We supply driverless vehicles to builders of warehouse systems, who add their own fleet software and racks.
We need a low-profile mobile robot that drives under a standing rack, lifts it, carries it and can turn beneath it.

1. Volume is 400 a year. We aim at a works cost of 9,000 euros each.
2. Payload is 1000 kg, its centre up to 1 m above the floor and 200 mm off the robot's middle.
3. Racks are 1.2 m square, with their underside 290 mm above the floor. There are 950 mm clear between neighbouring legs and 1350 mm between opposite ones. Four pins, 29 mm across and 12 mm long, hang on the rack's centrelines on a 444 mm circle.
4. The rack's feet must come 20 mm off the floor; a full lift may take 6 s.
5. The robot must turn on the spot while the rack keeps its heading, and turn a rack through 90 degrees in 3 s.
6. It drives at 1.4 m/s loaded and stops from that within 1.5 m.
7. Floors are indoor and dry, with ramps to 5 % and sills to 10 mm. Racks are handled on level floor. IP20 is enough.
8. It runs at 48 V, 8 hours on a charge. Our docks have two sprung shoes, 56 mm apart across the travel, which work 15 to 30 mm above the floor, press with 40 N each and give 25 A.
9. Own mass is at most 172 kg, which is what our customers' goods lifts leave beside a full rack.
10. It reads code labels on the floor and under the rack, both at its middle.
11. People share the aisles: it must see obstacles all round, stop on contact at either end, have a stop button at each end, and leave fingers 25 mm (ISO 13854) under the descending load surface.
12. The battery is changed on site with hand tools.
13. The maker is a general machinery firm with cutting, machining, welding and assembly, and suppliers for castings, forgings, extrusions, plastics, gears, coatings and electronics.

**Design reasoning**

**What the rack leaves us**

The rack leaves 290 mm of height, a lane of 950 and a turning circle of 1350. I set the outline at 830 x 1150 over the bumpers and 261 high. The rounded corners sweep a circle of 1210, so 70 mm stays free at each leg. A stroke of 60 brings the plate to 321, which is 31 above the rack's underside.

I reckon with 1200 kg all up. A stop at 1.05 m/s² then takes 1200 x 1.05 = 1260 N. A 5 % ramp takes 589 N, plus about 177 N of rolling resistance.

**Keeping the drive wheels pressed down**

Two drive wheels in the middle turn the robot on the spot, and four casters carry the ends. On a rigid frame, a sill under the casters lifts the drive wheels. Sprung drive wheels would need 1260 / 0.45 = 2800 N of preload for the loaded stop. The empty robot weighs only 188 x 9.81 = 1840 N, so the springs would lift it off its casters.

I therefore split the chassis into two halves, hinged 50 mm ahead of the axle, and stand the lift on both. Its pins lie 260 ahead of and behind the axle.
- The rear casters take 0.5 x 310 / 430 = 0.36 of a centred payload, and the hinge passes on 0.14.
- The front casters take (0.5 x 260 + 0.14 x 50) / 380 = 0.36.
- The drive wheels keep 0.28, so their grip grows with the load.

The hinge swings 3.5 degrees each way, enough for the foot of a 6 % ramp. Two stop pins end the swing. The rear of the lift stands on two swing links, which tilt so that it doesn't lock the hinge.

A diagonal offset and a stop together put about 0.95 x 0.80 of the payload on one lift pin, or 7.5 kN. In double shear a 16 mm pin sees 7500 / (2 x 199) = 19 MPa. Bending governs: 7500 x 42 / 8 = 39 N m makes 99 MPa, against 750 for quenched and tempered 42CrMo4.

**A lift with an open middle**

Both cameras want the robot's centre. A scissor lift with 400 mm arms, only 60 mm high, needs 9.81 / tan 8.6° = 65 kN of push. Four corner screws leave the middle free, but they need four nuts, four bearings and a drive that keeps them in step. The cost aim rules that out.

One hollow ball screw, 160 mm across, does the job, and both cameras stand on its axis, in the open middle. A rack 200 mm off centre loads it in a stop with 9.81 x 0.2 + 1.05 x 0.84 = 2.84 kN m. The screw is rated at 4.5, a margin of 1.6 before the four guide posts take their share. The nut's bearing and the slewing ring see much the same moment; their ratings must still be confirmed. The posts, 30 mm thick, keep the frame from turning and run in dry, PTFE-lined bushes.

**A plate that turns by itself**

A slewing ring with outside teeth lies on the lift frame and carries the plate. The camera well stays on the frame, so no slip ring is needed. Four steel sockets with 30 mm bores take the rack's pins.

The plate is round, 810 across. One of 784 x 1034 would pass over the lidar heads with only 15 and 11 mm left for fingers; the round one ends 29 mm short of them at whatever angle it stands. It still carries the rack safely: 200 mm off centre and in a stop, the load acts 200 + 1.05 / 9.81 x 710 = 276 mm from the middle, 129 inside the rim.

**What each axis needs and gets**

- **Wheels:** each 750 W servo gives 41 N m through 18:1, so both push with 2 x 41 / 0.09 = 911 N against the 766 N of the ramp. At 167 rpm the 180 mm wheels run at 1.57 m/s. The reducer's bearings take 8 kN; a wheel brings about 3 kN standing.
- **Lift:** payload and moving parts need 10.3 kN. Through 42:1 and a lead of 10 mm that is 0.39 N m at the motor before friction, against 1.91 rated. The speed is 11.9 mm/s.
- **Turntable:** a rack 200 mm off centre has about 1000 x (1.2² + 1.2²) / 12 + 40 = 280 kg m². With 340 N m, a quarter turn takes 2.3 s before friction.

The lift could live with a smaller motor. It shares the turntable's 600 W servo because one type to buy and stock serves the cost aim. All servos have brakes, which hold the axes without power.

**Steel below, aluminium above, thin skins**

At 400 a year, large casting or moulding tools don't pay.
- **Chassis:** S355 plate, 3 to 10 mm, is laser-cut with tabs and slots, welded and coated. The fitted eyes are finished after welding. Windows in beams and floors save mass.
- **Lift base, lift frame and top plate:** these are milled or routed from 6061 plate, which needs no tool and weighs a third of steel.
- **Shells:** they are vacuum-formed from 3 mm ABS in a cheap tool, so their creases are round and their openings routed.
- **End panels, lights, shroud and camera well:** these are small enough to mould, with draft and even walls.
- **Pins and pinions:** they are turned from 42CrMo4, the pinions hobbed. The pins' bushes are bronze.
- **Tyres:** TPU is moulded onto turned aluminium rims.
- **Brackets:** most are bent from 3 or 4 mm aluminium sheet.

Servos, reducers, ball screw, bearings, casters, battery, drivers and sensors are bought.

**Power, signals and cables that move**

The 48 V, 27 Ah pack feeds two dual drivers through breaker, fuse and contactor. A converter gives 24 V to the rest. Stop buttons, bumpers and lidars reach a safety controller on two channels.

Cables cross between the halves in a slack bow. The turn servo's cables run in a free half circle of about 65 mm radius, clamped at both ends, which the stroke only tilts.

**Building it and opening it**

The welded halves get their casters and are pinned together, then the drives go in. The lift is built and aligned on a bench, lowered onto four eyes and pinned. The remaining electronics, shells and top plate follow.

For a battery change the lift is raised, the breaker switched off and the rear shell taken off. Until then the shell keeps 26 mm free for fingers, even if the plate sinks. Two props then go under the plate, which otherwise hangs on a brake above the fitter's hands. They aren't in the model yet, but are to come in the robot's box: 30 mm square aluminium bars with an 11 mm slot in the foot, which sit astride the rear beams and reach 118 of the 120 mm up to the plate. Now the two straps come off. The 14.5 kg pack is lifted over the lift's arm and slides out sideways.

**Check against the brief**

1. **Cost:** not costed; prices for all parts and work must be added up against the 9,000 euros before release. Cut plate, formed shells, one lift screw and the shared servo serve it.
2. **Payload:** to be tested. I estimate that all six wheels stay loaded in the 1.05 m/s² stop; braking backward the limit is only about 1.06.
3. **Rack room and pins:** met, with 60 mm beside the robot in the lane, 70 at the legs in a turn, 29 above it or 17 under the pins, and sockets 13 deep. Docking is to be tested: the sockets' lead-in is 3 mm wide, so the robot must stop that close to the pins.
4. **Lift:** met. The feet rise 31 mm, or about 29 where a plate loaded at its rim dips; the stroke takes 5.0 s.
5. **Turning:** to be tested, 2.3 s by calculation.
6. **Speed and stop:** speed is met at 1.57 m/s. The stop is to be tested: 1.57² / (2 x 1.05) = 1.17 m plus reaction. It asks a tyre friction of about 0.45, the price of leaving most of the load on casters. The servo drivers cap braking and accelerating at the same 1.05, whatever the fleet software asks. With a rack they need lower caps, whose values must still come from a tilt test: for speed and braking in reverse, and for pulling away forward, which tips the rack the same way.
7. **Floors:** ramp met on drive force and swing, but missed for a full stop there with a rack 200 mm off centre: the slope adds 0.49 to the 1.05 m/s², which lifts a caster. A full stop downhill also asks nearly half as much grip again of the tyres, with any rack. Ramps are therefore marked in the navigation computer's map. With a rack it slows the robot before them and sets the drivers to 0.56 m/s² there, and to 0.56 x 1.5 = 0.84 m/s because the brakes close 1.5 s into a stop; with the tail downhill both must be lower, from the tilt test. Will that speed do for the buyer? The 10 mm sill is missed from a standstill: 75 mm casters need 0.93 of their load as push, 3.3 kN for the front pair, and the drives peak at 2 x 120 / 0.09 = 2.7 kN, of which the tyres may grip only part. Much larger casters are due, or a run-up whose shocks a test must clear. The lowest point, the charging contacts, is 21 mm up. IP20 is missed for the body, since a 12.5 mm probe passes the wheel bays, the 140 mm caster holes and the floor camera's 56 mm one; all need guards, or the bare power board and all else live needs its own cover.
8. **Running time and dock:** 8 hours is to be tested; the pack allows 48 x 27 / 8 = 162 W on average. By their ratings, computer, sensors and lights take about 80 of that. Rolling loaded takes another 177 x 1.4 = 248 W, so steady haulage needs a larger pack, whose room and mass are still to be found; how steady, the buyer must say. The dock fit is met, with contacts 56 apart and 21 high.
9. **Mass:** missed. The parts add up to about 188 kg, 16 over. The lift and its turntable alone take 83 kg. To lose the 16, top plate, lift base, frame and chassis must be cut leaner; stiffness and cost are to be worked out.
10. **Codes:** to be tested, with a camera at the centre 75 mm under the rack and one 70 mm above the floor. Their focus and field must be matched to the buyer's labels.
11. **People:** sight all round is to be tested, with a 270 degree lidar at each end. Stop buttons are met, one at each end. The bumpers call a stop on contact, but even 20 mm of travel takes up only √(2 x 1.05 x 0.02) = 0.2 m/s. From full speed a stop takes over a metre, more than any bumper gives, so the lidar fields must slow the robot that far before it touches. The finger gap is met on the drawing only: at the lower hard stop 26 mm stay over the collar round the lift, and the round plate ends 29 mm short of both lidar heads. If the formed shell's height scatters by more than the spare 1 mm, the collar must come down. A standing rack leaves 290 - 234 = 56 mm over the higher head.
12. **Battery:** to be tested. Hand tools are enough, but there is no hatch, so the whole rear shell comes off, and the pack passes over the lift's arm with only 9 mm left under the raised plate. Two props, still to be drawn, are to hold that plate above the fitter's hands.
13. **Maker:** met; every process is within reach of such a firm and its suppliers.

**Not yet fit for ramps, sills and goods lifts**

The model below has neither the leaner parts nor a larger pack. Its mass, casters, guards, lidar fields and the driving limits still due from the tilt test hold up its release.

design.py (build123d, millimetres) builds the pieces and their assembly, and ends with product, the parts list, where each made piece names the folder of its shop programs. Its other words: bodies: what moves as one, the first standing still; joins: how the copies of a body hold; joints: a tree, each at 0 in the pose drawn; stops: copies that meet at the end of a range; loops: pins that close a linkage; couples: gears, screws, belts and cables; rolls: how it runs on the floor; cables: drawn only; order: each copy with the way it comes from, and how far; show: about six seconds of the product at work; along: threaded on before the wire is fixed; carries: the load of its use; yearly: how many are made in a year; spec: the ratings, loads, sizes and flows of such a product; drives: what moves each axis; tools: tool points with their payload; unit: two parts of one bought reducer or screw. Part 1 of 4:

FILE: design.py
"""Low-profile lifting warehouse robot, 1000 kg. The front looks to -y; the axle lies along x."""
import functools
from math import acos, atan2, cos, degrees, hypot, pi, radians, sin, sqrt, tan

from build123d import *


# ---------------------------------------------------------------- sizes
# Plans: half width, half length, radius of the bowed ends, radius of the corners
BODY = (408, 557, 900, 180)
BUMPER = (415, 575, 850, 172)

COLLAR = (271, 343, 300, 240)  # raised collar round the turntable
SIDES = (-1, 1)  # right, left
ENDS = (0, 180)  # front, rear
CLEAR = {3: 3.4, 4: 4.5, 5: 5.5, 6: 6.6, 8: 9, 10: 11}  # ISO 273 medium
SUNK = {4: (8, 4.4), 5: (10, 5.4), 6: (11, 6.5), 8: (15, 8.6)}  # counterbores for ISO 4762
PITCH = {3: 0.5, 4: 0.7, 5: 0.8, 6: 1, 8: 1.25, 10: 1.5, 12: 1, 22: 1}
EDGE = 0.5  # lead-in chamfer

# Shells
WALL, DRAFT = 3, 1
SKIRT_Z, LEDGE_Z, EAVE_Z, DECK_Z = 47, 181, 197, 200
LEDGE, EAVE, SEAM = 5, 22, 10
LEDGE_H, LEDGE_R, EAVE_R = 8, 12, 6.5  # a formed sheet needs round creases
ARCH_R, BROW_R, BROW_EDGE, BROW_X = 100, 114, (10, 7), 300
SCOOP_Z, SCOOP_Y, SCOOP_ANGLE, SCOOP_R, SCOOP_SLOPE, SCOOP_DEPTH = 73, 303, 20, 18, 9, 5.2
CAP_Z, CAP_Y, CAP_R, CAP_EAVE, CAP_SLOPE = 205, 405, 700, 18, 12  # raised rear deck
COLLAR_ROWS = [(-14, 196, 0), (10, 203, -12), (20, 219, 12)]  # inset, height and radius; a finger's 25 (ISO 13854) stay free under the plate
HATCH_R, HATCH_W, HATCH_Y = 231, 112, 299  # opening for the lift
LIDAR_Y, LIDAR_HOLE = 460, 62
LIDAR_RISE, LIDAR_STUD = (4, 8), (25, 8)  # each is levelled by nuts on four studs, its beam 10 above its own deck
DECK_SEAM, SEAM_CUT = (200, 415, 502), (2, 0.6)  # round the front lidar: half width, back and ends; its width and depth
TRIM_R = 4  # corners of routed openings
JOINT_GAP, SHELL_GAP = 0.5, 1  # the formed shells get the wider one

# Corner lights
LIGHT_Z, LIGHT_Y, LIGHT_ANGLE = 68, 288, 25
LIGHT_LIP, LIGHT_LAP, LIGHT_LIP_T, GLUE = 10, 3, 2, 0.1  # bonding lip
CARRIER_R, CARRIER_T, CARRIER_ARC, CARRIER_FOOT = 160, 2, (-58, 12), (4, 16)  # on the chassis: its LEDs face the lens; feet in degrees and height
LED, LED_Z = (3, 10, 66), 52  # thickness, width and degrees

# End panels: radii are measured from the centre of the bowed end
PANEL_X, PANEL_Z, PANEL_ANGLE = 316, 167, 20
FACE_R, FRAME_R = 903, 906
BEVEL_SIDE, BEVEL_TOP, FRAME_W = 11, 6, 5
BAY_ANGLE, BAY_R, NICHE_R = 14, 893, 890  # two stepped recesses on each side; they keep the stop button behind the bumper
BAY, NICHE = (156, 54, 130), (104, 69, 119)  # width at the bottom, bottom, top
NICHE_SHIFT, BAY_SLOPE, NICHE_SLOPE = 9, 8, 3
FIELD_X, FIELD_Z, FIELD_DEPTH = 130, 136, 0.6
PATCH_AT, PATCH = (-76, 136), 32
WINDOW, WINDOW_Z = (84, 44), 131
FUNNEL, THROAT, FUNNEL_Z, FUNNEL_DEPTH = (82, 46), (52, 22), 79, 26
SCREEN, SCREEN_Z = (150, 92), 106
BREAKER, BREAKER_AT, INLET_D, INLET_AT = (38, 42), (108, 121), 24, (108, 79)  # main breaker and socket for the hand charger
INLET_FLANGE, INLET_BOLTS, INLET_FACE, INLET_BACK = (62, 20, 8), 52, 28, 10  # both stand on the rear sensor bracket
BUTTON_Z, STOP_U, BUTTON_U, BUTTON_HOLE = 93, 10, (-13, 31), 22.3  # IEC 60947-5-1, 22 mm
EYE_ANGLE, EYE_Z, EYE_HOLE = 15, 146, 12.2
BOSS_ROWS = [(195, 143, 13.5), (160, 66, 12.3)]  # place, height and depth of the hole
PANEL_BOSSES = [(k * x, z) for k in SIDES for x, z, _ in BOSS_ROWS]
BOSS_D, BOSS_HOLE = 9, 3.3

# Drive wheels
AXLE_Z, WHEEL_X, WHEEL_W, TYRE_T, TYRE_EDGE = 90, 412, 50, 8, 2.5
HUB_D = 112
HUB_FLANGE_D, RIM_WEB, RIM_BORE = 142, 14, 148
WHEEL_PCD, WHEEL_SCREWS, DOWEL_ANGLE = 128, 12, 105
DOWEL_PLAY = 0.2  # dowels only clock the wheels and the plate; the screws' grip carries the torque
HUB_CAP_T, HUB_CAP_PCD, HUB_CAP_SINK = 5, 60, 11.2
REDUCER_SPIGOT, REDUCER_PCD, REDUCER_NECK, WHEEL_RATIO = 100, 126, 44, 18
REDUCER_SCREWS = (-30, 0, 30, 150, 180, 210)  # those of the flange's twelve threads that lie clear of the floor and the rear beam
SERVO_80, SERVO_60 = (80, 160, 70, 90, 19, 35), (60, 150, 50, 70, 14, 30)  # flange, length, spigot, bolt circle, shaft, its length
SERVO_FLANGE, FIRST_PINION, SUN_L, BEVEL_L = 8, 14, 40, 6

# Chassis
CLEARANCE = 25
FLOOR_T, PLATE_T, WEB_T = 3, 10, 5
FLOOR_Z = CLEARANCE + FLOOR_T
RAIL_T, RAIL_Y, RAIL_HOLES, RAIL_HOLE_Z = 6, 310, (180, 226), 34
BUMPER_T, BUMPER_Y = 20, 315
STRIP = (3, 16)  # steel strip that carries the bumper
LEAD_Y, LEAD_HOLE = 330, 6  # way for the bumper's lead
BEAM_X, BEAM_Y, BEAM_Z, BEAM_RING = 334, 440, 125, 74  # side beams
FRONT_WINDOWS = [(378, 70, 96, 56), (241, 78, 70, 56), (158, 76, 46, 44)]  # place, height, length, width
REAR_WINDOWS = [(378, 70, 96, 56), (261, 72, 96, 56)]  # the link fork's reamer and pin go through the second
FRONT_TAIL, REAR_FLOOR_Y, WHEEL_BAY_Y = 118, 126, 84
FRONT_CROSS_Y, REAR_CROSS_Y, CROSS_Z, CROSS_T = 189, 195, 115, 6  # inner faces of the cross beams
CROSS_DIP = (205, 88)  # half length and height of their low middle
CROSS_WINDOWS, CROSS_WINDOW, CROSS_WINDOW_Z = (70, 178, 284), (46, 32, 8), 50  # cable ways
GROMMET_T, GROMMET_LIP, CLAMP, CLAMP_Y = 1, 2, (50, 14, 20), (-52, 225)
TAB, TAB_PLAY, BEAM_TABS, CROSS_TABS, WEB_TAB = 20, 0.3, (160, 290), (-125, 125), -135
# The lift's pins stand far out, near the casters, and the hinge lies ahead of the axle. With 1000 kg 200 off centre and 1 m above the floor, all six
# wheels stay loaded in a stop of 1.05 m/s2 either way; centred, beyond what the drives can give. The swing takes the foot of a 6 % ramp or a sill of 12.
HINGE_Y, HINGE_Z, HINGE_SWING, HINGE_LOBE, CHEEK_FOOT = -50, 160, 3.5, 42, 50
ARM_LOW, ARM_TOP, ARM_KNEE, ARM_ROOT, ARM_HEEL, ARM_BACK = 146, 186, 50, 78, 145, (120, 190)  # the rear beam's arm over the reducer
STOP_AT, STOP_HEAD, STOP_SLOT, STOP_TAP, TAIL_Z = (130, 100), (24, 16), 26, 15, 46  # the pin's head ends the swing in the rear beam's slot
PIVOT_X, PIVOT_Y, PIVOT_Z, LINK_Z = 230, 260, 147, 60  # pins of the lift base, and the lower ones of its links
LINK_FOOT, WEB_WINDOW = 1, 44  # the links' gap to the floor, and the corner webs' window
LUG_Z0, LUG_NOSE, CHEEK_TOP, CASTER_ROOM = 70, 112, 94, (305, 78)  # lugs and link cheeks span from cross beam to caster bridge, over the swivelling wheels
CORNER_Y, CORNER_Z = 80, 62  # edge and flange of the decks that box in the front corners
PIN_D, PIN_PLAY, PIN_HEAD, PIN_END, CLIP_GROOVE, CLIP_PLAY = 16, 0.08, (22, 3), 5, (12, 1.35), 0.6  # DIN 6799-12
# One eye of each pair has flanged bushes and locates sideways; the other has a plain bush and floats by the welding tolerance
BUSH_D, BUSH_FLANGE, BUSH_SEAT, BUSH_PRESS, FORK_FLOAT, EYE_R = 20, (26, 2.5), 4.8, 0.05, 3, 18
FORK_GAP = PLATE_T + 2 * FORK_FLOAT
GRIP = 2 * PLATE_T + FORK_GAP
FORK_X = PIVOT_X - FORK_FLOAT - PLATE_T  # inner face of a lift fork
CHEEK_X = BEAM_X - FORK_GAP - PLATE_T  # inner face of the hinge's cheek
REAR_BEAM_X = BEAM_X - FORK_FLOAT - PLATE_T
CASTER_Y, CASTER_IN, CASTER_H, CASTER_D, CASTER_TRAIL = 380, 79, 100, 75, 22
CASTER_HOLE, CASTER_PLATE, CASTER_BOLTS = 140, (100, 76, 10), (80, 56)
BRIDGE_W, BRIDGE_END, BRIDGE_R, BRIDGE_TAPS = 114, 72, 6, (59, 40)
BRIDGE_FLANGE, BRIDGE_GUSSET, GUSSET_RUN = 30, 65, 69  # depth at the caster and at the beam
WELD_NUT_HOLE, WELD_NUT_COLLAR = 12.5, (12.4, 1.15)  # DIN 929 M10
# Ties from side to side take the casters' moments off the beams: length, depth, inner face and lower edge
FRONT_TIE, REAR_TIE = (560, 28, CASTER_Y + BRIDGE_W / 2, 70), (2 * REAR_BEAM_X, 28, 456, 84)
SHEET_T, SHEET_R = 3, 3  # the small brackets
STAY_W, STAY_END, STAY_REACH = 20, 8, (36, 85)  # short and long stays that carry the shells
FRONT_STAYS = [(BEAM_X + PLATE_T / 2, 110, DECK_Z), (BEAM_X + PLATE_T / 2, 300, DECK_Z)]  # leg, distance from the axle, deck above it
REAR_STAYS = [(REAR_BEAM_X - WEB_T / 2, 110, DECK_Z), (REAR_BEAM_X + PLATE_T / 2, 445, CAP_Z)]  # the battery slides out between them

# Lift, all of it
STROKE, OVERRUN, LEAD = 60, 1, 10  # the hard stops lie an overrun beyond each end of the stroke
BASE_Z, BASE_T, BASE_R, BASE_NOSE, BASE_EAR, BASE_FILLET = 135, 55, 178, 201, 14, 12
BASE_FLATS, BASE_ARMPIT, BASE_ARM = (50, 58), (105, 172), (208, 200)  # half lengths of the ring's end and side flats; an arm's root; y of its edges at the fork
BASE_CROWN, ARM_Z, SEAT_Z, RECESS_D, PINION_BAY = 416, 169, 160, 274, (56, 172)  # the ring stands round the gears; the arms pass under the shroud
SHROUD_GROOVE = (447, 12, 161)  # across the arms: diameter, width and floor
SERVO_RELIEF, FORK_SLOT, FORK_LEAD = (96, 9), PIVOT_Y - 23, 1  # under the base: room for the wheel servos when it tilts, and the forks' slots
BASE_TOP, FORK_ROOF = BASE_Z + BASE_T, PIVOT_Z + EYE_R + 0.5  # the roofs stand on the eyes while the pins go in
BEARING, BEARING_SEAT, BEARING_SHOULDER = (200, 240, 20), 240.1, 226  # weight keeps the outer ring on its shoulder; the retainer stops it lifting
RETAINER, RETAINER_T, RETAINER_PCD = (228, 268), 5, 254
NUT_SHOULDER, NUT_END, NUT_TAIL = 214, 131, (184, 126)  # the nut is 70 long: five turns of balls between its wipers
NUT_CLIP, NUT_GROOVE = (212, 2), (196, 2.15)  # spiral ring under the bearing, and its groove; three groove depths stand beyond it
SCREW_D, SCREW_BORE, SCREW_Z, SCREW_PCD, SCREW_PILOT = 160, 138, 64, 142, 2
SCREW_COLLAR = (130, 22)  # bore and length of the collar inside the screw's top, which keeps its threads clear of the ball track
GEAR_Z, GEAR_T, GEAR_PCD, NUT_FLANGE, LIFT_MODULE, LIFT_TEETH = 175, 14, 220, 9, 2, (24, 126)
LIFT_BOX = (62, 50, 70, 5, 14, 35, 67)  # flange, spigot, bolt circle, thread, shaft, its length, drop to the motor
TURN_BOX = (80, 60, 85, 6, 20, 34, 108)
LIFT_RATIO, TURN_RATIO, BOX_NECK, BOX_SHOULDER = 8, 25, 20, 4
LIFT_PINION, TURN_PINION = (28, 174, 190, 20), (36, 223, 241, 30)  # hub, teeth from and to, counterbore; 5 stay free for the plate's sag
KEYS = {14: (5, 9.3), 19: (6, 12.3), 20: (6, 12.8)}  # DIN 6885: width, and depth of the hub's keyway from the axis
POST_GRID, POST_D, POST_PLAY, POST_FLANGE, POST_PCD, POST_ROOT = (294, 170), 30, 0.07, (60, 10), 46, 1  # the play is ground off: chrome and the pressed bushes take most of it
POST_SEAT, POST_FLOAT, POST_LOBE = 3, 0.6, 68  # each post lines up in its bushes before its screws are tightened from above
GUIDE_BUSH, GUIDE_D, GUIDE_COLLAR, GUIDE_Z, GUIDE_L = (34, 20), 40, (46, 3), 109, 80  # ISO 3547 bushes in a steel sleeve
STOP_WASHER, STOP_SINK = (38, 5), 13.5
FRAME_Z, FRAME_T, FRAME_D, FRAME_STEP, FRAME_POCKET, FRAME_HOLE = 198, 25, 380, 2, (190, 154, 12), 72  # the pocket just takes the well
SLEW_BORE, SLEW_RACE, SLEW_H, SLEW_PCD, TURN_MODULE, TURN_TEETH = 324, 369, 22, 342, 3, (18, 144)
SLEW_Z, SLEW_PILOT = FRAME_Z + FRAME_T - FRAME_STEP, SLEW_BORE - 0.1
LIFT_Y = -LIFT_MODULE * sum(LIFT_TEETH) / 2
TURN_Y = -TURN_MODULE * sum(TURN_TEETH) / 2
BACKLASH = 0.06  # of a module, on each wheel
SWITCH_L, SWITCH_GAP, SWITCH_Y, SWITCH_Z, SWITCH_W, SWITCH_HOLE = 45, 2, 104, (68, 118), 46, 12.5
HOME_GAP, HOME_HOLE = 1.5, (18, 6)
SHROUD_R, SHROUD_BAY, SHROUD_Z, SHROUD_DRAFT = 225, (100, 293), (164, 241), 0.5  # rises with the lift, and keeps fingers from the gears
SHROUD_WEB, SHROUD_PCD, SHROUD_EAR = 2.5, 356, 20
SHROUD_HOLE = 4.8  # ISO 273 coarse, for the moulding's shrinkage

# Top plate and camera well
TOP_Z, TOP_T, TOP_D, TOP_HOLE, TOP_PCD = 261, 15, 810, 308, 400  # round, so that it ends a finger's 25 short of the lidars at any angle
TOP_SCREWS, TOP_DOWELS = [36 * i for i in range(10) if i % 5], (18, 198)
TOP_DOWEL = (8, 9)  # diameter and depth
TOP_SLOT = 2  # the first dowel locates the plate in a round hole; the second only clocks it, in a slot this much longer than wide
SOCKET_R, SOCKET_D, SOCKET_T, SOCKET_BORE, SOCKET_DEPTH, SOCKET_PCD = 222, 70, 8, 30, 13, 52
WELL_D, WELL_TOP, WELL_RIM, WELL_Z = 298, 259, 10, 212
WELL_MOUTH, WELL_FLOOR, WELL_R = (204, 158, 3), (170, 126, 10), 1  # the corners' blends widen toward the floor
CAMERA, CAMERA_H, CAMERA_LENS, CAMERA_BOLTS = 46, 42, 32, 36
MOUNT, MOUNT_BOLTS, MOUNT_TAB = (100, 112), (80, 60), (66, 24)

# Sensors and electrics
BRACKET_Y, BRACKET_X, BRACKET_T, BRACKET_ARM, BRACKET_FOOT, SHELF_Z, SHELF_W = 522, 175, 4, (207, 122, 150), 32, 147, 80
BRACKET_BOLTS = [(k * x, -501) for k in SIDES for x in (115, 160)]
SENSOR_X, SENSOR_Z, LIDAR, LIDAR_BOLTS, SHELF_RELIEF = 28, 118, (60, 36, 79), 44, (6, 12)
STAND_W, STAND_Z, STAND_FOOT = 68, 70, 26
BATTERY, BATTERY_Y, BATTERY_PLAY, BATTERY_STOP = (310, 190, 128), 330, 1, (80, 30)
STRAP_X, STRAP_W, STRAP_FOOT, PAD, PAD_SQUEEZE = 122, 30, 26, (160, 5), 1.5
STRAP_L, STRAP_H = BATTERY[1] + 2 * (BATTERY_PLAY + SHEET_T), BATTERY[2] + PAD[1] - PAD_SQUEEZE + SHEET_T
DRIVER, DRIVER_AT, DRIVER_BOLTS = (150, 68, 38), (-205, 88), (166, 48)
COMPUTER, COMPUTER_AT = (190, 100, 48), (50, -375)
CONVERTER, CONVERTER_AT = (150, 80, 38), (-131, -252)
CONTACTOR, CONTACTOR_AT = (56, 56, 62), (-287, 262)
PRECHARGE, PRECHARGE_AT = (44, 22, 26), (-368, 200)
RESISTOR, RESISTOR_Y = (50, 26, 16), -142
FUSE, FUSE_AT = (60, 26, 28), (-192, 270)
SOUNDER, SOUNDER_AT, GRILLE = (60, 60, 32), (-118, -375), (52, 10, 14)
SAFETY, SAFETY_X = (110, 76, 45), -90
JUNCTION, JUNCTION_Z = (154, 22, 22), 48
TRAY, BOARD, BOARD_X, BOARD_BOLTS, BOARD_HOLE, STANDOFF = (408, 100, 15), (130, 80, 1.6), 70, (120, 70), 3.2, 10
TRAY_Z = CASTER_H + WEB_T
CHARGE, CHARGE_Y, CHARGE_BOLTS, POLE_X, POLE_D, POLE_STUD, POLE_HOLE = (140, 34, 8), 472, 120, 28, 26, 28, 32
POLE_NECK, POLE_SEAT = (10, 7), 9.9  # the knurled neck keeps the pole from turning in the block
SKID, SKID_Y, SKID_RAMP, SKID_BOLTS, SKID_SINK = (140, 134, 3), 493, 2, (110, 98, (0, 487)), 9  # the dock's shoes slide on it, clear of the steel
POLE_HEAD, SKID_HOLE = FLOOR_T + SKID[2] + 1, POLE_D + 1
LUG = (15, 1.5, 14)  # from the pole to the barrel, thickness, height
FOOT, FLOOR_RIM = 12, 18  # from a unit's case to its studs or screws; the floor is open under the large units but for this rim
# Cables that move are held at both ends of their loops
GRIP_CLAMP, GRIP_SLOT, GRIP_BOLTS = (40, 12, 12), (22, 8), 30  # cushioned clamp, its way for the cables, and its screws
LOOP_X, LOOP_END, LOOP_R, LOOP_POST = 118, 172, 65, 60  # the turn servo's loop: its moving and its fixed clamp, its radius, and the fixed clamp's spacers
LOOP_BRACKET, LOOP_BOLTS = (60, 76, 125), (40, 90)  # its arm's width, its lower edge and its shelf; its screws in the turn gearbox
ROCK_X, ROCK_POST, ROCK_END = -114, 20, -301  # the lift servo's loop: its clamp and spacers under the base, and its fixed clamp on the right lug
RUN_Z, BOW = 41, (50, 100, 188, 72)  # height of the long cable runs; start, crest, end and height of their slack between the halves
SUPPLY_Y, SUPPLY_PITCH = 155, 230  # the left driver's supply crosses the rear floor in three clamps, clear of the gap between the floors
SIGNAL_SHIFT = 20  # between the cross beams the signal cables and their clamp stand this far out, clear of the lift's stop washers

# Mated plugs and covered stud terminals: width, height, and how far they stand out
M8_PLUG, M12_PLUG, BLOCK_PLUG, DRIVER_PLUG = (10, 10, 8), (16, 15, 22), (14, 14, 12), (12, 22, 12)  # an RJ45 takes the room of an M12
PLUG_63A, PLUG_25A, PLUG_16A = (37, 16, 48), (28, 14, 36), (22, 12, 30)
STUDS_63A, STUDS_25A, FUSE_STUDS = (34, 14, 12), (22, 14, 12), (24, 14, 12)  # a pair of ring lugs each
BOARD_PLUG_H = 11


def crosswise(kind):
    return kind[1], kind[0], kind[2]


# Plugs of each unit, in its own coordinates: what they lead to, their place on the case, and their kind
RUN = RUN_Z - FLOOR_Z
BATTERY_PLUGS = {**{name: (-BATTERY[0] / 2, y, 108, kind)  # above the caster bridge, where a hand draws them sideways
                    for name, y, kind in (("breaker", 66, PLUG_63A), ("dock", 20, PLUG_25A), ("inlet", -19, PLUG_16A))},
                 "data": (BATTERY[0] / 2, -42, 108, M8_PLUG)}
BREAKER_PLUGS = {"battery": (0, -13, -INLET_BACK, STUDS_63A), "fuse": (0, 13, -INLET_BACK, STUDS_63A)}
FUSE_PLUGS = {"breaker": (-5, 0, 28, crosswise(FUSE_STUDS)), "contactor": (18, 0, 28, FUSE_STUDS), "converter": (-22, 0, 28, BLOCK_PLUG)}
CONTACTOR_PLUGS = {"fuse": (21, 0, 62, crosswise(STUDS_63A)), "precharge": (0, 16, 62, M8_PLUG), "coil": (0, 0, 62, M8_PLUG),
                   "right": (-21, 15, 62, crosswise(STUDS_25A)), "left": (-21, -15, 62, crosswise(STUDS_25A))}
PRECHARGE_PLUGS, RESISTOR_PLUGS = {"contactor": (10, 0, 26, M8_PLUG)}, {"driver": (-20, 0, 16, M8_PLUG)}
CONVERTER_PLUGS = {"fuse": (-75, 0, RUN, BLOCK_PLUG), "board": (-20, 20, 38, BLOCK_PLUG), "remote": (-26, -40, 20, M8_PLUG)}
SOUNDER_PLUGS = {"computer": (0, 30, RUN, M8_PLUG)}
DRIVER_PLUGS = {name: (64 - 16 * i, 34, 16, DRIVER_PLUG) for i, name in enumerate(
    ("wheel encoder", "wheel motor", "resistor", "table encoder", "supply", "home", "table motor", "can", "safety"))}
COMPUTER_PLUGS = {**{name: (20 * i - 80, 50, RUN, M8_PLUG if "lift" in name or name in ("antenna", "battery") else M12_PLUG) for i, name in enumerate(
                      ("rack camera", "floor camera", "lift low", "lift high", "antenna", "battery", "rear box", "rear lidar", "screen"))},
                  "speaker": (-95, 0, 26, M8_PLUG), "right can": (-95, 26, 36, M8_PLUG), "left can": (95, 26, 36, M8_PLUG),
                  **{name: (x, -50, 20, M12_PLUG) for name, x in (("safety", -80), ("depth camera", -50), ("front box", -22), ("front lidar", 50), ("board", 80))}}
SAFETY_PLUGS = {name: (*place, BLOCK_PLUG) for name, place in (
    ("coil", (-40, 38, 34)), ("right", (-20, 38, 34)), ("rear", (55, 0, 34)), ("left", (20, 38, 34)), ("front", (20, -38, 34)), ("computer", (45, -38, 34)),
    ("board", (35, -25, 45)))}
JUNCTION_PLUGS = {**{f"{side} {name}": (k * 14 * i, 11, 11, M8_PLUG) for k, side in zip(SIDES, ("left", "right"))
                     for i, name in enumerate(("eye", "control 1", "control 2", "light"), 2)},
                  "range": (0, 11, 11, M8_PLUG), "bus": (-14, 11, 11, M8_PLUG),
                  **{name: (x, 0, 22, M8_PLUG) for name, x in (("bumper", -70), ("board", -50), ("lidar", 14), ("safety", 50), ("remote", 70))}}
BOARD_PLUGS = {"converter": (-45, 25), "rear": (45, 25), "safety": (-45, -25), "front": (-15, -25), "computer": (15, -25)}


# ---------------------------------------------------------------- shared geometry
LOW = (Align.CENTER, Align.CENTER, Align.MIN)
HIGH = (Align.CENTER, Align.CENTER, Align.MAX)


def ring(pcd, count, start=0):
    return [(pcd / 2 * cos(radians(start + 360 * i / count)), pcd / 2 * sin(radians(start + 360 * i / count))) for i in range(count)]


def grid(dx, dy, at=(0, 0)):
    return [(at[0] + i * dx / 2, at[1] + j * dy / 2) for i in SIDES for j in (SIDES if dy else (0,))]


def shifted(spots, at):
    return [(x + at[0], y + at[1]) for x, y in spots]


def feet(size, at=(0, 0)):
    """Screws of a unit with a foot at each end: four on a wide one, two on a narrow one."""
    return grid(size[0] + 2 * FOOT, size[1] - 20 if size[1] > 70 else 0, at)


POSTS = grid(*POST_GRID)
TOP_BOLTS = [ring(TOP_PCD, 1, a)[0] for a in TOP_SCREWS]
TOP_PINS = [ring(TOP_PCD, 1, a)[0] for a in TOP_DOWELS]
SOCKETS = ring(2 * SOCKET_R, 4)
SOCKET_BOLTS = [p for k in SIDES for p in ring(2 * SOCKET_R + k * SOCKET_PCD, 4)]
POST_BOLTS = [p for at in POSTS for p in shifted(ring(POST_PCD, 4, 45), at)]
LIFT_BOX_BOLTS = shifted(ring(LIFT_BOX[2], 4, 45), (0, LIFT_Y))
TURN_BOX_BOLTS = shifted(ring(TURN_BOX[2], 4, 45), (0, TURN_Y))
SLEW_BOLTS, SCREW_BOLTS, RETAINER_BOLTS = ring(SLEW_PCD, 12, 15), ring(SCREW_PCD, 8, 22.5), ring(RETAINER_PCD, 10)
HOME_AT = (TOP_PCD / 2, 0)
SHROUD_BOLTS = ring(SHROUD_PCD, 2, 60) + ring(SHROUD_PCD, 2, 120)
REDUCER_HOLES = [ring(REDUCER_PCD, 1, a)[0] for a in REDUCER_SCREWS]
BATTERY_STOPS = grid(BATTERY[0] + 2 * BATTERY_PLAY + WEB_T, 0, (0, BATTERY_Y))
STAND_BOLTS = grid(STAND_W + STAND_FOOT, 0)
SWITCH_BOLTS = grid(SWITCH_W - 14, 0, (0, SWITCH_Y + 48))
STRAP_BOLTS = grid(2 * STRAP_X, STRAP_L + STRAP_FOOT, (0, BATTERY_Y))
SWITCHGEAR_BOLTS = [(x, y + u) for size, (x, y) in ((CONTACTOR, CONTACTOR_AT), (PRECHARGE, PRECHARGE_AT), (FUSE, FUSE_AT)) for u, _ in feet(size)]
FRONT_STUDS = BRACKET_BOLTS + STAND_BOLTS + feet(COMPUTER, COMPUTER_AT) + feet(CONVERTER, CONVERTER_AT) + feet(SOUNDER, SOUNDER_AT)
REAR_STUDS = [(x, -y) for x, y in BRACKET_BOLTS] + STRAP_BOLTS + SWITCHGEAR_BOLTS
CHARGE_STUDS, POLES, SKID_SCREWS = grid(CHARGE_BOLTS, 0, (0, CHARGE_Y)), grid(2 * POLE_X, 0, (0, CHARGE_Y)), grid(*SKID_BOLTS)
CASTERS = [(k * (x - CASTER_IN), y) for x, y in ((BEAM_X, -CASTER_Y), (REAR_BEAM_X, CASTER_Y)) for k in SIDES]
TRAY_BOLTS = grid(2 * (BEAM_X - CASTER_IN - BRIDGE_TAPS[0]), BRIDGE_TAPS[1])
BRIDGE_Y = CASTER_Y - BRIDGE_W / 2  # the bridges' inner flanges
GRIP_HOLES = [(0, k * GRIP_BOLTS / 2) for k in SIDES]
LOOP_TAPS, LOOP_FEET = shifted(GRIP_HOLES, (LOOP_X, 0)), shifted(GRIP_HOLES, (LOOP_END, TURN_Y - 2 * LOOP_R + CASTER_Y))
ROCK_TAPS, LUG_TAPS = shifted(GRIP_HOLES, (ROCK_X, LIFT_Y)), [(ROCK_END + y, PLATE_T / 2) for _, y in GRIP_HOLES]
TAP_DEPTH = 12


def shell_screws(rear):
    """Each pair of a shell's screws, and the height of the deck there."""
    return [(grid(2 * (x - reach), 0, (0, -y)), z) for reach, (x, y, z) in zip(STAY_REACH, REAR_STAYS if rear else FRONT_STAYS)]


def turns(plan, inset=0):
    """Where the straight side meets the corner, and where the corner meets the bowed end."""
    w, l, big, r = (v - inset for v in plan)
    x = (w - r) * big / (big - r)
    return (w, sqrt((big - r) ** 2 - (w - r) ** 2) - big + l), (x, sqrt(big ** 2 - x ** 2) - big + l)


def outline(plan, inset=0):
    (w, side), (x, y) = turns(plan, inset)
    with BuildSketch() as s:
        with BuildLine():
            for k in SIDES:
                Line((k * w, -k * side), (k * w, k * side))
                RadiusArc((k * w, k * side), (k * x, k * y), inset - plan[3])
                RadiusArc((k * x, k * y), (-k * x, k * y), inset - plan[2])
                RadiusArc((-k * x, k * y), (-k * w, k * side), inset - plan[3])
        make_face()
    return s.sketch


def beside(points, gap):
    """The broken line that runs gap to the right of the given one."""
    ways = [(Vector(b) - Vector(a)).normalized() for a, b in zip(points, points[1:])]
    normals = [Vector(v.Y, -v.X) for v in ways]
    moved = [Vector(p) + (m + n) * (gap / (1 + m.dot(n))) for p, m, n in zip(points, normals[:1] + normals, normals + normals[-1:])]
    return [(p.X, p.Y) for p in moved]


def polygon(points, radius=0):
    with BuildSketch() as s:
        Polygon(*points, align=None)
        if radius:
            fillet(s.vertices(), radius)
    return Sketch([f if f.normal_at().Z > 0 else -f for f in s.faces()])


def folded(points, t=SHEET_T, r=SHEET_R):
    """Section of a bent sheet whose left face runs through the points."""
    other = beside(points, t)
    with BuildSketch() as s:
        add(polygon(points + other[::-1]))
        for a, b, c, twin in zip(points, points[1:], points[2:], other[1:]):
            left = (Vector(b) - Vector(a)).cross(Vector(c) - Vector(b)).Z > 0
            fillet(s.vertices().sort_by_distance(Vector(b if left else twin))[0], r)
            fillet(s.vertices().sort_by_distance(Vector(twin if left else b))[0], r + t)
    return s.sketch


def turned(profile):
    """A solid of revolution about z, from (diameter, z) corners."""
    with BuildPart() as p:
        with BuildSketch(Plane.XZ):
            add(polygon([(d / 2, z) for d, z in profile]))
        revolve(axis=Axis.Z)
    return p.part


def sleeve(bore, outside, z0, z1, edge=EDGE):
    """Corners of a ring with all four edges broken."""
    return [(bore, z0 + edge), (bore + 2 * edge, z0), (outside - 2 * edge, z0), (outside, z0 + edge), (outside, z1 - edge), (outside - 2 * edge, z1),
            (bore + 2 * edge, z1), (bore, z1 - edge)]


def bores(spots, d, z0, z1, plane=Plane.XY):
    """Cuts plain holes between two levels of a plane."""
    with Locations(*[plane * Pos(x, y, min(z0, z1)) for x, y in spots]):
        Cylinder(d / 2, abs(z1 - z0), align=LOW, mode=Mode.SUBTRACT)


def seats(spots, d, z0, z1, plane=Plane.XY, both=False):
    """Cuts bores with a lead-in at z0, or at both ends."""
    lead = EDGE if z1 > z0 else -EDGE
    end = [(d, z1 - lead), (d + 2 * EDGE, z1)] if both else [(d, z1)]
    with Locations(*[plane * Pos(x, y) for x, y in spots]):
        add(turned([(0, z0), (d + 2 * EDGE, z0), (d, z0 + lead), *end, (0, z1)]), mode=Mode.SUBTRACT)


def eyes(spots, d):
    """Cuts the fitted bores of a chassis plate; left and right plates are entered from opposite faces."""
    seats(spots, d, 0, PLATE_T, both=True)


def drilled(spots, d, z0, z1, core=None):
    """Cuts blind holes from z0 to z1 that end in the drill's point; a tapped one runs on at its core size."""
    way, core = (1 if z1 > z0 else -1), core or d
    end = z1 + way * (2 * (d - core) + 1 if core < d else 0)
    steps = [(core, z1), (core, end)] if core < d else []
    with Locations(*spots):
        add(turned([(0, z0), (d, z0), (d, z1), *steps, (0, end + way * 0.3 * core)]), mode=Mode.SUBTRACT)


def counterbores(spots, m, top, bottom):
    bores(spots, CLEAR[m], bottom, top)
    bores(spots, SUNK[m][0], top - SUNK[m][1], top)


def teeth(module, count):
    """Involute spur teeth, 20 degrees, with a tooth on +x."""
    pitch = module * count / 2
    base, root, tip = pitch * cos(radians(20)), pitch - 1.25 * module, pitch + module
    involute = lambda r: tan(acos(min(base / r, 1))) - acos(min(base / r, 1))
    half = lambda r: (pi / 2 - BACKLASH) / count + involute(pitch) - involute(r)
    spot = lambda r, a: (r * cos(a), r * sin(a))
    foot, blend = root + 0.55 * module, 0.38 * module / root
    with BuildLine() as tooth:
        for k in SIDES:
            ThreePointArc(*[spot(r, k * half(r)) for r in (foot, pitch, tip)])
            ThreePointArc(spot(foot, k * half(foot)), spot(root + 0.17 * module, k * (half(foot) + 0.35 * blend)), spot(root, k * (half(foot) + blend)))
        ThreePointArc(spot(tip, -half(tip)), spot(tip, 0), spot(tip, half(tip)))
        Line(spot(root, half(foot) + blend), spot(root, 2 * pi / count - half(foot) - blend))
    face = Face(Wire([edge.rotate(Axis.Z, 360 * i / count) for i in range(count) for edge in tooth.edges()]))
    return face if face.normal_at().Z > 0 else -face


# ---------------------------------------------------------------- shells, lights and panels
NOSE = BODY[2] - BODY[1]  # centre of the front end's bow, on +y


def lean(z):
    return (z - SKIRT_Z) * tan(radians(DRAFT))


def flank(depth):
    """The leaning side wall, or a plane so deep inside it."""
    return Plane((BODY[0] - depth, 0, SKIRT_Z), x_dir=(0, 1, 0), z_dir=(1, 0, tan(radians(DRAFT))))


def scoop_outline(shrink):
    """The sunk field of a flank, from the axle to the corner."""
    top, low, slant = CAP_Z + 2 - SKIRT_Z, SCOOP_Z - SKIRT_Z, radians(SCOOP_ANGLE)
    y = SCOOP_Y - shrink / cos(slant)
    with BuildSketch() as s:
        Polygon((SEAM, low + shrink), (SEAM, top), (-y - (top - low) * tan(slant), top), (-y - shrink * tan(slant), low + shrink), align=None)
        fillet(s.vertices().group_by(Axis.Y)[0].sort_by(Axis.X)[0], SCOOP_R - shrink)
    return s.sketch


def mound(plan, rows, wall):
    """A flat-topped solid whose side runs through (inset, z, radius) rows, or a wall inside them; hollow bends have a negative radius."""
    (_a, low, _b), (inset, top, _c) = rows[0], rows[-1]
    points = beside([*[row[:2] for row in rows], (inset + 25, top)], wall)
    with BuildSketch() as side:
        add(polygon([(plan[0] - u, z) for u, z in [*points, (inset + 25, points[0][1])]]))
        for (u, z), row in zip(points[1:], rows[1:]):
            fillet(side.vertices().sort_by_distance((plan[0] - u, z, 0))[0], abs(row[2] - wall))
    with BuildPart() as p:
        sweep(Plane.XZ.offset(turns(plan)[0][1]) * side.sketch, outline(plan).wire())
        extrude(Pos(0, 0, points[0][1]) * outline(plan, inset + 25), amount=top - wall - points[0][1])
    return p.part


@functools.cache
def hull(rear, wall=0, low=SKIRT_Z - 5):
    """The solid under a shell's outer face, or under a face that lies a wall inside it."""
    eave, deck = (CAP_EAVE, CAP_Z) if rear else (EAVE, DECK_Z)
    rows = [(lean(low), low, 0), (lean(LEDGE_Z), LEDGE_Z, LEDGE_R), (LEDGE + lean(LEDGE_Z + LEDGE_H), LEDGE_Z + LEDGE_H, WALL - LEDGE_R),
            (LEDGE + lean(EAVE_Z), EAVE_Z, EAVE_R), (eave, deck, LEDGE_R)]
    creep = wall * tan(atan2(SCOOP_DEPTH, SCOOP_SLOPE) / 2)
    rim = beside([(0, 0), (BROW_R, 0), (BROW_R + BROW_EDGE[0], -BROW_EDGE[1]), (BROW_R + BROW_EDGE[0], -2 * BROW_EDGE[1]),
                  (DECK_Z - AXLE_Z - 1, BROW_X - BODY[0])], wall)
    with BuildPart() as scoop:
        loft([flank(wall + SCOOP_DEPTH) * scoop_outline(SCOOP_SLOPE - creep), flank(wall - 1) * scoop_outline(-SCOOP_SLOPE / SCOOP_DEPTH - creep)], ruled=True)
    with BuildPart() as brow:
        add(flank(0) * Pos(0, AXLE_Z - SKIRT_Z) * Rot(0, 0, -90) * turned([(2 * r, z) for r, z in [*rim, (0, rim[-1][1])]]))
        split(bisect_by=Plane.XY.offset(SCOOP_Z - 10))
    with BuildPart() as p:
        add(mound(BODY, rows, wall))
        if rear:
            step = CAP_R - CAP_SLOPE + wall * tan(atan2(CAP_Z - DECK_Z, CAP_SLOPE) / 2)
            with Locations((0, CAP_R - CAP_Y, DECK_Z - wall)):
                Cone(step, step + 2 * CAP_SLOPE, 2 * (CAP_Z - DECK_Z), align=LOW, rotation=(0, 0, 90), mode=Mode.SUBTRACT)
        add([scoop.part, scoop.part.mirror(Plane.YZ)], mode=Mode.SUBTRACT)
        add([brow.part, brow.part.mirror(Plane.YZ)])
        add(mound(COLLAR, COLLAR_ROWS, wall))
    return p.part


def panel_outline(grow=0, low=SKIRT_Z - 20):
    """The trapezoid of an end panel, seen from the front."""
    half = lambda z: PANEL_X + grow / cos(radians(PANEL_ANGLE)) - (z - SKIRT_Z) * tan(radians(PANEL_ANGLE))
    top = PANEL_Z + grow
    with BuildSketch() as s:
        Polygon((-half(low), low), (half(low), low), (half(top), top), (-half(top), top), align=None)
        fillet(s.vertices().group_by(Axis.Y)[-1], TRIM_R + 2 + grow)
    return s.sketch


def light_outline(grow=0):
    """The notch of a corner light, seen from the side."""
    y = lambda z: -LIGHT_Y + grow - (z - SKIRT_Z) * tan(radians(LIGHT_ANGLE))
    low, top = SKIRT_Z - 20, LIGHT_Z + grow
    with BuildSketch() as s:
        Polygon((y(low), low), (y(top), top), (-BODY[1] - 20, top), (-BODY[1] - 20, low), align=None)
        fillet(s.vertices().group_by(Axis.Y)[-1].sort_by(Axis.X)[-1], TRIM_R + grow)
    return s.sketch


def hatch_outline(rear):
    with BuildSketch() as s:
        Circle(HATCH_R)
        if not rear:
            with Locations((0, -HATCH_Y)):
                RectangleRounded(HATCH_W, HATCH_Y, 12, align=(Align.CENTER, Align.MIN))
    return s.sketch


def shell(rear):
    with BuildPart() as p:
        add(hull(rear))
        add(hull(rear, WALL, SKIRT_Z - 10), mode=Mode.SUBTRACT)
        split(bisect_by=Plane.XZ.offset(SEAM / 2))
        split(bisect_by=Plane.XY.offset(SKIRT_Z))
        with BuildSketch(Plane.YZ):
            add(light_outline())
            with Locations((0, AXLE_Z)):
                Circle(ARCH_R)
        extrude(amount=BODY[0] + 1, both=True, mode=Mode.SUBTRACT)
        extrude(Plane.XZ.offset(LIDAR_Y) * panel_outline(SHELL_GAP), amount=150, mode=Mode.SUBTRACT)
        with BuildSketch(Plane.XY.offset(LEDGE_Z)):
            add(hatch_outline(rear))
            with Locations((0, -LIDAR_Y)):
                RectangleRounded(LIDAR_HOLE, LIDAR_HOLE, TRIM_R)
            with Locations(*[spot for pair, _ in shell_screws(rear) for spot in pair]):
                Circle(CLEAR[6] / 2)
        extrude(amount=TOP_Z - LEDGE_Z, mode=Mode.SUBTRACT)
    return p.part


SEAM_PATH = [(k * DECK_SEAM[0], -y) for k in SIDES for y in DECK_SEAM[1:][::k]]


def make_front_shell():
    plain = shell(False)
    with BuildPart() as p:
        add(plain)
        with BuildSketch(Plane.XY.offset(DECK_Z - SEAM_CUT[1])):
            for a, b in zip(SEAM_PATH, SEAM_PATH[1:]):
                SlotCenterPoint((Vector(a) + Vector(b)) / 2, b, SEAM_CUT[0])
        extrude(amount=WALL, mode=Mode.SUBTRACT)
    return p.part


def make_rear_shell():
    return shell(True)


def wall_band(inset, z0, z1):
    """The solid inside the leaning wall, between two heights."""
    with BuildPart() as p:
        loft([Pos(0, 0, z) * outline(BODY, inset + lean(z)) for z in (z0, z1)], ruled=True)
    return p.part


def light_body():
    """The solid under the outer faces of the left front light: its lens, and the lip that is bonded inside the shell."""
    with BuildPart() as lip:
        add(wall_band(WALL + GLUE, LIGHT_Z - LIGHT_LAP, LIGHT_Z + LIGHT_LIP))
        split(bisect_by=Plane((0, -LIGHT_Y - 30, LIGHT_Z), z_dir=(0, -1, -0.2)))
    with BuildPart() as p:
        add(wall_band(0, SKIRT_Z, LIGHT_Z))
        extrude(Plane.YZ.offset(PANEL_X - 50) * light_outline(-GLUE * 3), amount=BODY[0], mode=Mode.INTERSECT)
        add(lip.part)
        split(bisect_by=Plane.YZ.offset(PANEL_X - 40))
    return p.part


@functools.cache
def make_left_light():
    with BuildPart() as p:
        add(light_body())
        add(wall_band(WALL, SKIRT_Z - 1, LIGHT_Z - LIGHT_LAP), mode=Mode.SUBTRACT)
        add(wall_band(WALL + GLUE + LIGHT_LIP_T, SKIRT_Z, LIGHT_Z + LIGHT_LIP + 1), mode=Mode.SUBTRACT)
        extrude(Plane.XZ.offset(LIDAR_Y) * panel_outline(SHELL_GAP), amount=150, mode=Mode.SUBTRACT)
    return p.part


def make_right_light():
    with BuildPart() as p:
        add(make_left_light().mirror(Plane.YZ))
    return p.part


def band(r0, r1, z0, z1, angle):
    """A slice of a ring about z, with its middle on +x."""
    with BuildPart() as p:
        with BuildSketch(Plane.XZ.rotated((0, 0, -angle / 2))):
            add(polygon([(r0, z0), (r1, z0), (r1, z1), (r0, z1)]))
        revolve(axis=Axis.Z, revolution_arc=angle)
    return p.part


CARRIER_ANGLE = CARRIER_ARC[1] - CARRIER_ARC[0]
CARRIER_ARCH = (CARRIER_ANGLE - 3 * CARRIER_FOOT[0]) / 2


def make_light_carrier():
    """It stands on three feet; the bumper's lead passes between them."""
    with BuildPart() as p:
        add(band(CARRIER_R - CARRIER_T, CARRIER_R, FLOOR_Z, LIGHT_Z, CARRIER_ANGLE))
        with Locations(*[Rot(0, 0, k * (CARRIER_ARCH + CARRIER_FOOT[0]) / 2) for k in SIDES]):
            add(band(CARRIER_R - 2 * CARRIER_T, CARRIER_R + CARRIER_T, FLOOR_Z, FLOOR_Z + CARRIER_FOOT[1], CARRIER_ARCH), mode=Mode.SUBTRACT)
    return p.part


def led_strip():
    return band(CARRIER_R, CARRIER_R + LED[0], LED_Z, LED_Z + LED[1], LED[2])


def facet(side, radius, angle=BAY_ANGLE):
    """A plane tangent to the bowed end; its z looks outward, its y up."""
    out = Vector(side * sin(radians(angle)), -cos(radians(angle)), 0)
    return Plane(Vector(0, NOSE, 0) + out * radius, x_dir=(-out.Y, out.X, 0), z_dir=out)


def bowed(profile):
    """A slice of the bowed end, from (radius, z) corners."""
    with BuildPart() as p:
        with BuildSketch(Plane((0, NOSE, 0), x_dir=facet(-1, 0, 25).z_dir, z_dir=-facet(-1, 0, 25).x_dir)):
            add(polygon(profile))
        revolve(axis=Axis((0, NOSE, 0), (0, 0, 1)), revolution_arc=50)
    return p.part


def trapezoid(size, shrink, radius):
    width, low, top = size
    half = lambda z: width / 2 - shrink / cos(radians(PANEL_ANGLE)) - (z - low) * tan(radians(PANEL_ANGLE))
    return polygon([(-half(low + shrink), low + shrink), (half(low + shrink), low + shrink), (half(top - shrink), top - shrink),
                    (-half(top - shrink), top - shrink)], radius - shrink / 2)


def side_bevel(side, inset, radius, run, rise):
    """A plane along a slanted edge of the panel, from one radius up to another; its z looks out of the frame."""
    def spot(z, inward, r):
        x = PANEL_X - inward - (z - SKIRT_Z) * tan(radians(PANEL_ANGLE))
        return Vector(side * x, NOSE - sqrt(r * r - x * x), z)
    a, b, c = spot(SKIRT_Z, inset, radius), spot(PANEL_Z, inset, radius), spot(SKIRT_Z, inset + run, radius + rise)
    normal = (b - a).cross(c - a)
    return Plane(a, z_dir=normal if normal.Y < 0 else -normal)


@functools.cache
def panel_body():
    """The solid behind the face of an end panel: frame, field and stepped recesses."""
    low, high, back, rim = SKIRT_Z - 15, PANEL_Z + 15, BODY[2] - 70, BODY[2] - 1
    inner = PANEL_Z - BEVEL_TOP - FRAME_W
    with BuildPart() as frame:
        add(bowed([(back, low), (FRAME_R, low), (FRAME_R, PANEL_Z - BEVEL_TOP), (rim - 2, PANEL_Z + 2), (rim - 2, high), (back, high)]))
        for k in SIDES:
            split(bisect_by=side_bevel(k, 0, rim, BEVEL_SIDE, FRAME_R - rim), keep=Keep.BOTTOM)
    with BuildPart() as field:
        add(bowed([(FACE_R, low - 1), (FRAME_R + 3, low - 1), (FRAME_R + 3, inner + 2), (FACE_R, inner - 2)]))
        for k in SIDES:
            split(bisect_by=side_bevel(k, BEVEL_SIDE + FRAME_W + 3, FACE_R, -3, FRAME_R - FACE_R))
    with BuildPart() as p:
        add(frame.part)
        add(field.part, mode=Mode.SUBTRACT)
        for k in SIDES:
            with BuildPart(mode=Mode.SUBTRACT):
                loft([facet(k, BAY_R) * trapezoid(BAY, BAY_SLOPE, 8), facet(k, FACE_R + 0.5) * trapezoid(BAY, 0, 8)], ruled=True)
                loft([facet(k, r) * Pos(k * NICHE_SHIFT, 0) * trapezoid(NICHE, s, 5) for r, s in ((NICHE_R, NICHE_SLOPE), (BAY_R + 0.5, 0))], ruled=True)
    return p.part

def panel_face(rear):
    """The panel's body with its shallow fields and, in front, the sensor's funnel."""
    slant = (FIELD_Z - SKIRT_Z + 10) * tan(radians(PANEL_ANGLE))
    edge = PANEL_X - BEVEL_SIDE - FRAME_W - 2
    with BuildPart() as fields:
        with BuildSketch(Plane.XZ.offset(LIDAR_Y)):
            for k in SIDES:
                add(polygon([(k * (FIELD_X - 4), SKIRT_Z - 10), (k * edge, SKIRT_Z - 10), (k * (edge - slant), FIELD_Z), (k * (FIELD_X - 4 + slant), FIELD_Z)],
                            2))
            if not rear:
                with Locations(PATCH_AT):
                    RectangleRounded(PATCH, PATCH, 2)
        extrude(amount=150)
        add(bowed([(FACE_R - FIELD_DEPTH, 0), (FACE_R + 1, 0), (FACE_R + 1, PANEL_Z), (FACE_R - FIELD_DEPTH, PANEL_Z)]), mode=Mode.INTERSECT)
    with BuildPart() as p:
        add(panel_body())
        add(fields.part, mode=Mode.SUBTRACT)
        if not rear:
            add(funnel(0), mode=Mode.SUBTRACT)
    return p.part


def funnel(wall):
    face = FACE_R - NOSE
    with BuildPart() as p:
        for size, y in ((FUNNEL, face + 0.5), (THROAT, face - FUNNEL_DEPTH - wall)):
            with BuildSketch(Plane.XZ.offset(y)), Locations((0, FUNNEL_Z)):
                RectangleRounded(size[0] + wall * (2 if size is FUNNEL else 1), size[1] + wall * (2 if size is FUNNEL else 1), 2 + wall)
        loft(ruled=True)
    return p.part


def button_places(rear):
    """Stop button, then the two controls of the other recess."""
    k = 1 if rear else -1
    return [facet(s, NICHE_R) * Pos(s * u, BUTTON_Z) for s, u in ((k, STOP_U), *[(-k, u) for u in BUTTON_U])]


EYES = [facet(k, FACE_R, EYE_ANGLE) * Pos(0, EYE_Z) for k in SIDES]


def inlet_openings():
    """Ways for the breaker and the charging socket through the rear panel and its bracket."""
    with BuildSketch() as s:
        with Locations(BREAKER_AT):
            RectangleRounded(BREAKER[0] + 2 * JOINT_GAP, BREAKER[1] + 2 * JOINT_GAP, 2)
        with Locations(INLET_AT):
            Circle(INLET_D / 2 + JOINT_GAP)
    return s.sketch


def moulded_panel(rear):
    behind = Pos(0, WALL, 0) * panel_body()
    with BuildPart() as bosses:
        with Locations(*[Plane.XZ.offset(BRACKET_Y) * Pos(x, z) for x, z in PANEL_BOSSES]):
            Cone(BOSS_D / 2, BOSS_D / 2 + 0.4, 40, align=LOW)
        if not rear:
            add(funnel(WALL))
    with BuildPart() as room:
        add(behind)
        add(bosses.part, mode=Mode.SUBTRACT)
    with BuildPart() as p:
        add(panel_face(rear))
        extrude(Plane.XZ.offset(LIDAR_Y + 20) * panel_outline(0, SKIRT_Z), amount=150, mode=Mode.INTERSECT)
        add(room.part, mode=Mode.SUBTRACT)
        for x, z, depth in BOSS_ROWS:
            with Locations(*[Plane.XZ.offset(BRACKET_Y) * Pos(k * x, z) for k in SIDES]):
                Cone(BOSS_HOLE / 2 + 0.05, BOSS_HOLE / 2 + 0.05 - depth * tan(radians(0.55)), depth, align=LOW, mode=Mode.SUBTRACT)
        with BuildSketch(Plane.XZ.offset(BRACKET_Y)):
            for size, z in [(SCREEN, SCREEN_Z)] if rear else [(WINDOW, WINDOW_Z), ((THROAT[0] - 4, THROAT[1] - 4), FUNNEL_Z)]:
                with Locations((0, z)):
                    RectangleRounded(*size, 2)
            if rear:
                add(inlet_openings())
        extrude(amount=50, mode=Mode.SUBTRACT)
    return p.part


def panel(rear):
    with BuildPart() as p:
        add(moulded_panel(rear))
        for places, d in ((button_places(rear), BUTTON_HOLE), (EYES, EYE_HOLE)):
            with Locations(*places):
                Cylinder(d / 2, 10, mode=Mode.SUBTRACT)
    return p.part


def make_front_panel():
    return panel(False)


def make_rear_panel():
    return panel(True)


def bumper():
    with BuildPart() as p:
        extrude(Pos(0, 0, FLOOR_Z + JOINT_GAP) * outline(BUMPER), amount=SKIRT_Z - FLOOR_Z - 2 * JOINT_GAP)
        fillet(p.edges().filter_by(Plane.XY), 7)
        extrude(outline(BUMPER, BUMPER_T), amount=SKIRT_Z, mode=Mode.SUBTRACT)
        split(bisect_by=Plane.XZ.offset(BUMPER_Y))
        for k in SIDES:
            split(bisect_by=Plane((k * (BODY[0] - 4), -BUMPER_Y, 0), z_dir=(-k, -0.3, 0)))
    return p.part


# ---------------------------------------------------------------- chassis
def floor_outline(way, beam_x, cross_y):
    """What both floor plates share; way is -1 in front and 1 at the rear."""
    with BuildSketch() as s:
        add(outline(BODY))
        with Locations(*[(k * BODY[0], 0) for k in SIDES]):
            Rectangle(2 * RAIL_T, 2 * RAIL_Y, mode=Mode.SUBTRACT)
        with Locations((0, way * (WHEEL_BAY_Y - BODY[1]))):
            Rectangle(3 * BODY[0], 2 * BODY[1], mode=Mode.SUBTRACT)
        with Locations(*[(k * (beam_x - CASTER_IN), way * CASTER_Y) for k in SIDES]):
            Circle(CASTER_HOLE / 2, mode=Mode.SUBTRACT)
        with Locations(*[(k * (beam_x + PLATE_T / 2), way * y) for k in SIDES for y in BEAM_TABS]):
            Rectangle(PLATE_T + TAB_PLAY, TAB + TAB_PLAY, mode=Mode.SUBTRACT)
        with Locations(*[(x, way * (cross_y + CROSS_T / 2)) for x in CROSS_TABS]):
            Rectangle(TAB + TAB_PLAY, CROSS_T + TAB_PLAY, mode=Mode.SUBTRACT)
    return s.sketch


def floor_window(size, at):
    """The opening that a unit's case closes."""
    with Locations(at):
        RectangleRounded(size[0] - 2 * FLOOR_RIM, size[1] - 2 * FLOOR_RIM, 12, mode=Mode.SUBTRACT)


def make_front_floor():
    with BuildPart() as p:
        with BuildSketch():
            add(floor_outline(-1, BEAM_X, FRONT_CROSS_Y))
            with Locations((0, -WHEEL_BAY_Y)):  # it ends under the middle of the beams, clear of the reducers' flanges
                Rectangle(2 * BEAM_X + PLATE_T, WHEEL_BAY_Y + FRONT_TAIL, align=(Align.CENTER, Align.MIN))
            with Locations(*grid(2 * PIVOT_X + WEB_T, 0, (0, WEB_TAB))):
                Rectangle(WEB_T + TAB_PLAY, TAB + TAB_PLAY, mode=Mode.SUBTRACT)
            floor_window(COMPUTER, COMPUTER_AT)
            floor_window(CONVERTER, CONVERTER_AT)
            Circle(STAND_W / 2 - 6, mode=Mode.SUBTRACT)  # the floor camera looks through it
            with Locations(SOUNDER_AT), GridLocations(0, GRILLE[2], 1, 4):
                SlotOverall(*GRILLE[:2], mode=Mode.SUBTRACT)  # the speaker sounds through them
        extrude(amount=FLOOR_T)
        bores(FRONT_STUDS, 5, 0, FLOOR_T)
    return p.part


def make_rear_floor():
    with BuildPart() as p:
        with BuildSketch():
            add(floor_outline(1, REAR_BEAM_X, REAR_CROSS_Y))
            RectangleRounded(2 * (BEAM_X + PLATE_T + 6), 2 * REAR_FLOOR_Y, 4, mode=Mode.SUBTRACT)
            with Locations(*[(k * (x + PLATE_T / 2), PIVOT_Y) for k in SIDES for x in (FORK_X, FORK_X + GRIP - PLATE_T)]):
                Rectangle(PLATE_T + TAB_PLAY, TAB + TAB_PLAY, mode=Mode.SUBTRACT)
            with Locations(*BATTERY_STOPS):
                Rectangle(WEB_T + TAB_PLAY, TAB + TAB_PLAY, mode=Mode.SUBTRACT)
            with Locations(*POLES):
                Circle(POLE_HOLE / 2, mode=Mode.SUBTRACT)
            floor_window((BATTERY[0] - 2 * FLOOR_RIM, BATTERY[1] - FLOOR_RIM), (0, BATTERY_Y))
        extrude(amount=FLOOR_T)
        bores(REAR_STUDS + CHARGE_STUDS, 5, 0, FLOOR_T)
        bores(SKID_SCREWS, 4, 0, FLOOR_T)
    return p.part


def tabs(places):
    with Locations(*[(u, FLOOR_Z) for u in places]):
        Rectangle(TAB, 2 * FLOOR_T)


REDUCER_BOLTS = shifted(REDUCER_HOLES, (0, AXLE_Z))
DRIVER_TAPS = grid(*DRIVER_BOLTS, DRIVER_AT)


def beam_windows(way, windows):
    for y, z, length, width in windows:
        with Locations((way * y, z)):
            SlotOverall(length, width, mode=Mode.SUBTRACT)


def make_front_beam():
    end, top = STOP_AT[0] + EYE_R + 2, HINGE_Z + EYE_R + 2  # the tail holds the stop pin, above the rear floor's swing
    with BuildPart() as p:
        with BuildSketch() as s:
            Polygon((-BEAM_Y, FLOOR_Z), (FRONT_TAIL, FLOOR_Z), (FRONT_TAIL, TAIL_Z), (end, STOP_AT[1] - EYE_R), (end, BEAM_Z), (HINGE_Y + HINGE_LOBE, BEAM_Z),
                    (HINGE_Y + EYE_R, top), (HINGE_Y - EYE_R, top), (HINGE_Y - HINGE_LOBE, BEAM_Z), (-BEAM_Y, BEAM_Z), align=None)
            fillet([v for v in s.vertices() if v.Y > FLOOR_Z], 10)
            with Locations((0, AXLE_Z)):
                Circle(BEAM_RING)
            split(bisect_by=Plane.XZ.offset(-FLOOR_Z), keep=Keep.BOTTOM)
            tabs([-y for y in BEAM_TABS])
            beam_windows(-1, FRONT_WINDOWS)
        extrude(amount=PLATE_T)
        eyes([(0, AXLE_Z)], REDUCER_SPIGOT)
        eyes([(HINGE_Y, HINGE_Z), STOP_AT], PIN_D)
        bores(REDUCER_BOLTS, CLEAR[6], 0, PLATE_T)
        bores(DRIVER_TAPS, 5, 0, PLATE_T)
    return p.part


def stop_slot():
    """The stop pin's way through the rear beam; its head meets the ends at the hinge's full swing."""
    centre = Vector(HINGE_Y, HINGE_Z)
    lever = Vector(STOP_AT) - centre
    swing = HINGE_SWING - degrees((STOP_SLOT - STOP_HEAD[0]) / 2 / lever.length)
    a, b = (centre + lever.rotate(Axis.Z, k * swing) for k in SIDES)
    with BuildSketch() as s:
        SlotCenterPoint((a + b) / 2, b, STOP_SLOT)
    return s.sketch


def make_rear_beam():
    nose, (_, stay_y, deck) = HINGE_Y - EYE_R, REAR_STAYS[1]
    ear, end, pad, low = stay_y - STAY_W / 2 - 4, REAR_TIE[2] + CROSS_T + 4, BEAM_Z + deck - DECK_Z, REAR_TIE[3] - 4  # the ear takes long stay and tie
    arm = [(ARM_BACK[1], BEAM_Z), (ARM_BACK[0], ARM_TOP), (0, ARM_TOP), (nose, HINGE_Z + EYE_R), (nose, HINGE_Z - EYE_R), (HINGE_Y + EYE_R, HINGE_Z - EYE_R),
           (HINGE_Y + 2 * EYE_R, ARM_LOW), (ARM_KNEE, ARM_LOW), (ARM_ROOT, ARM_LOW + ARM_KNEE - ARM_ROOT), (ARM_ROOT, FLOOR_Z + ARM_HEEL - ARM_ROOT)]
    with BuildPart() as p:
        with BuildSketch() as s:
            Polygon(*arm, (ARM_HEEL, FLOOR_Z), (BEAM_Y, FLOOR_Z), (BEAM_Y, low + BEAM_Y - end), (end, low), (end, pad), (ear, pad), (ear - 5, BEAM_Z),
                    align=None)
            fillet([v for v in s.vertices() if v.Y > FLOOR_Z and v.X < CASTER_Y], 14)
            tabs(BEAM_TABS)
            beam_windows(1, REAR_WINDOWS)
            add(stop_slot(), mode=Mode.SUBTRACT)
        extrude(amount=PLATE_T)
        eyes([(HINGE_Y, HINGE_Z)], BUSH_D)
    return p.part
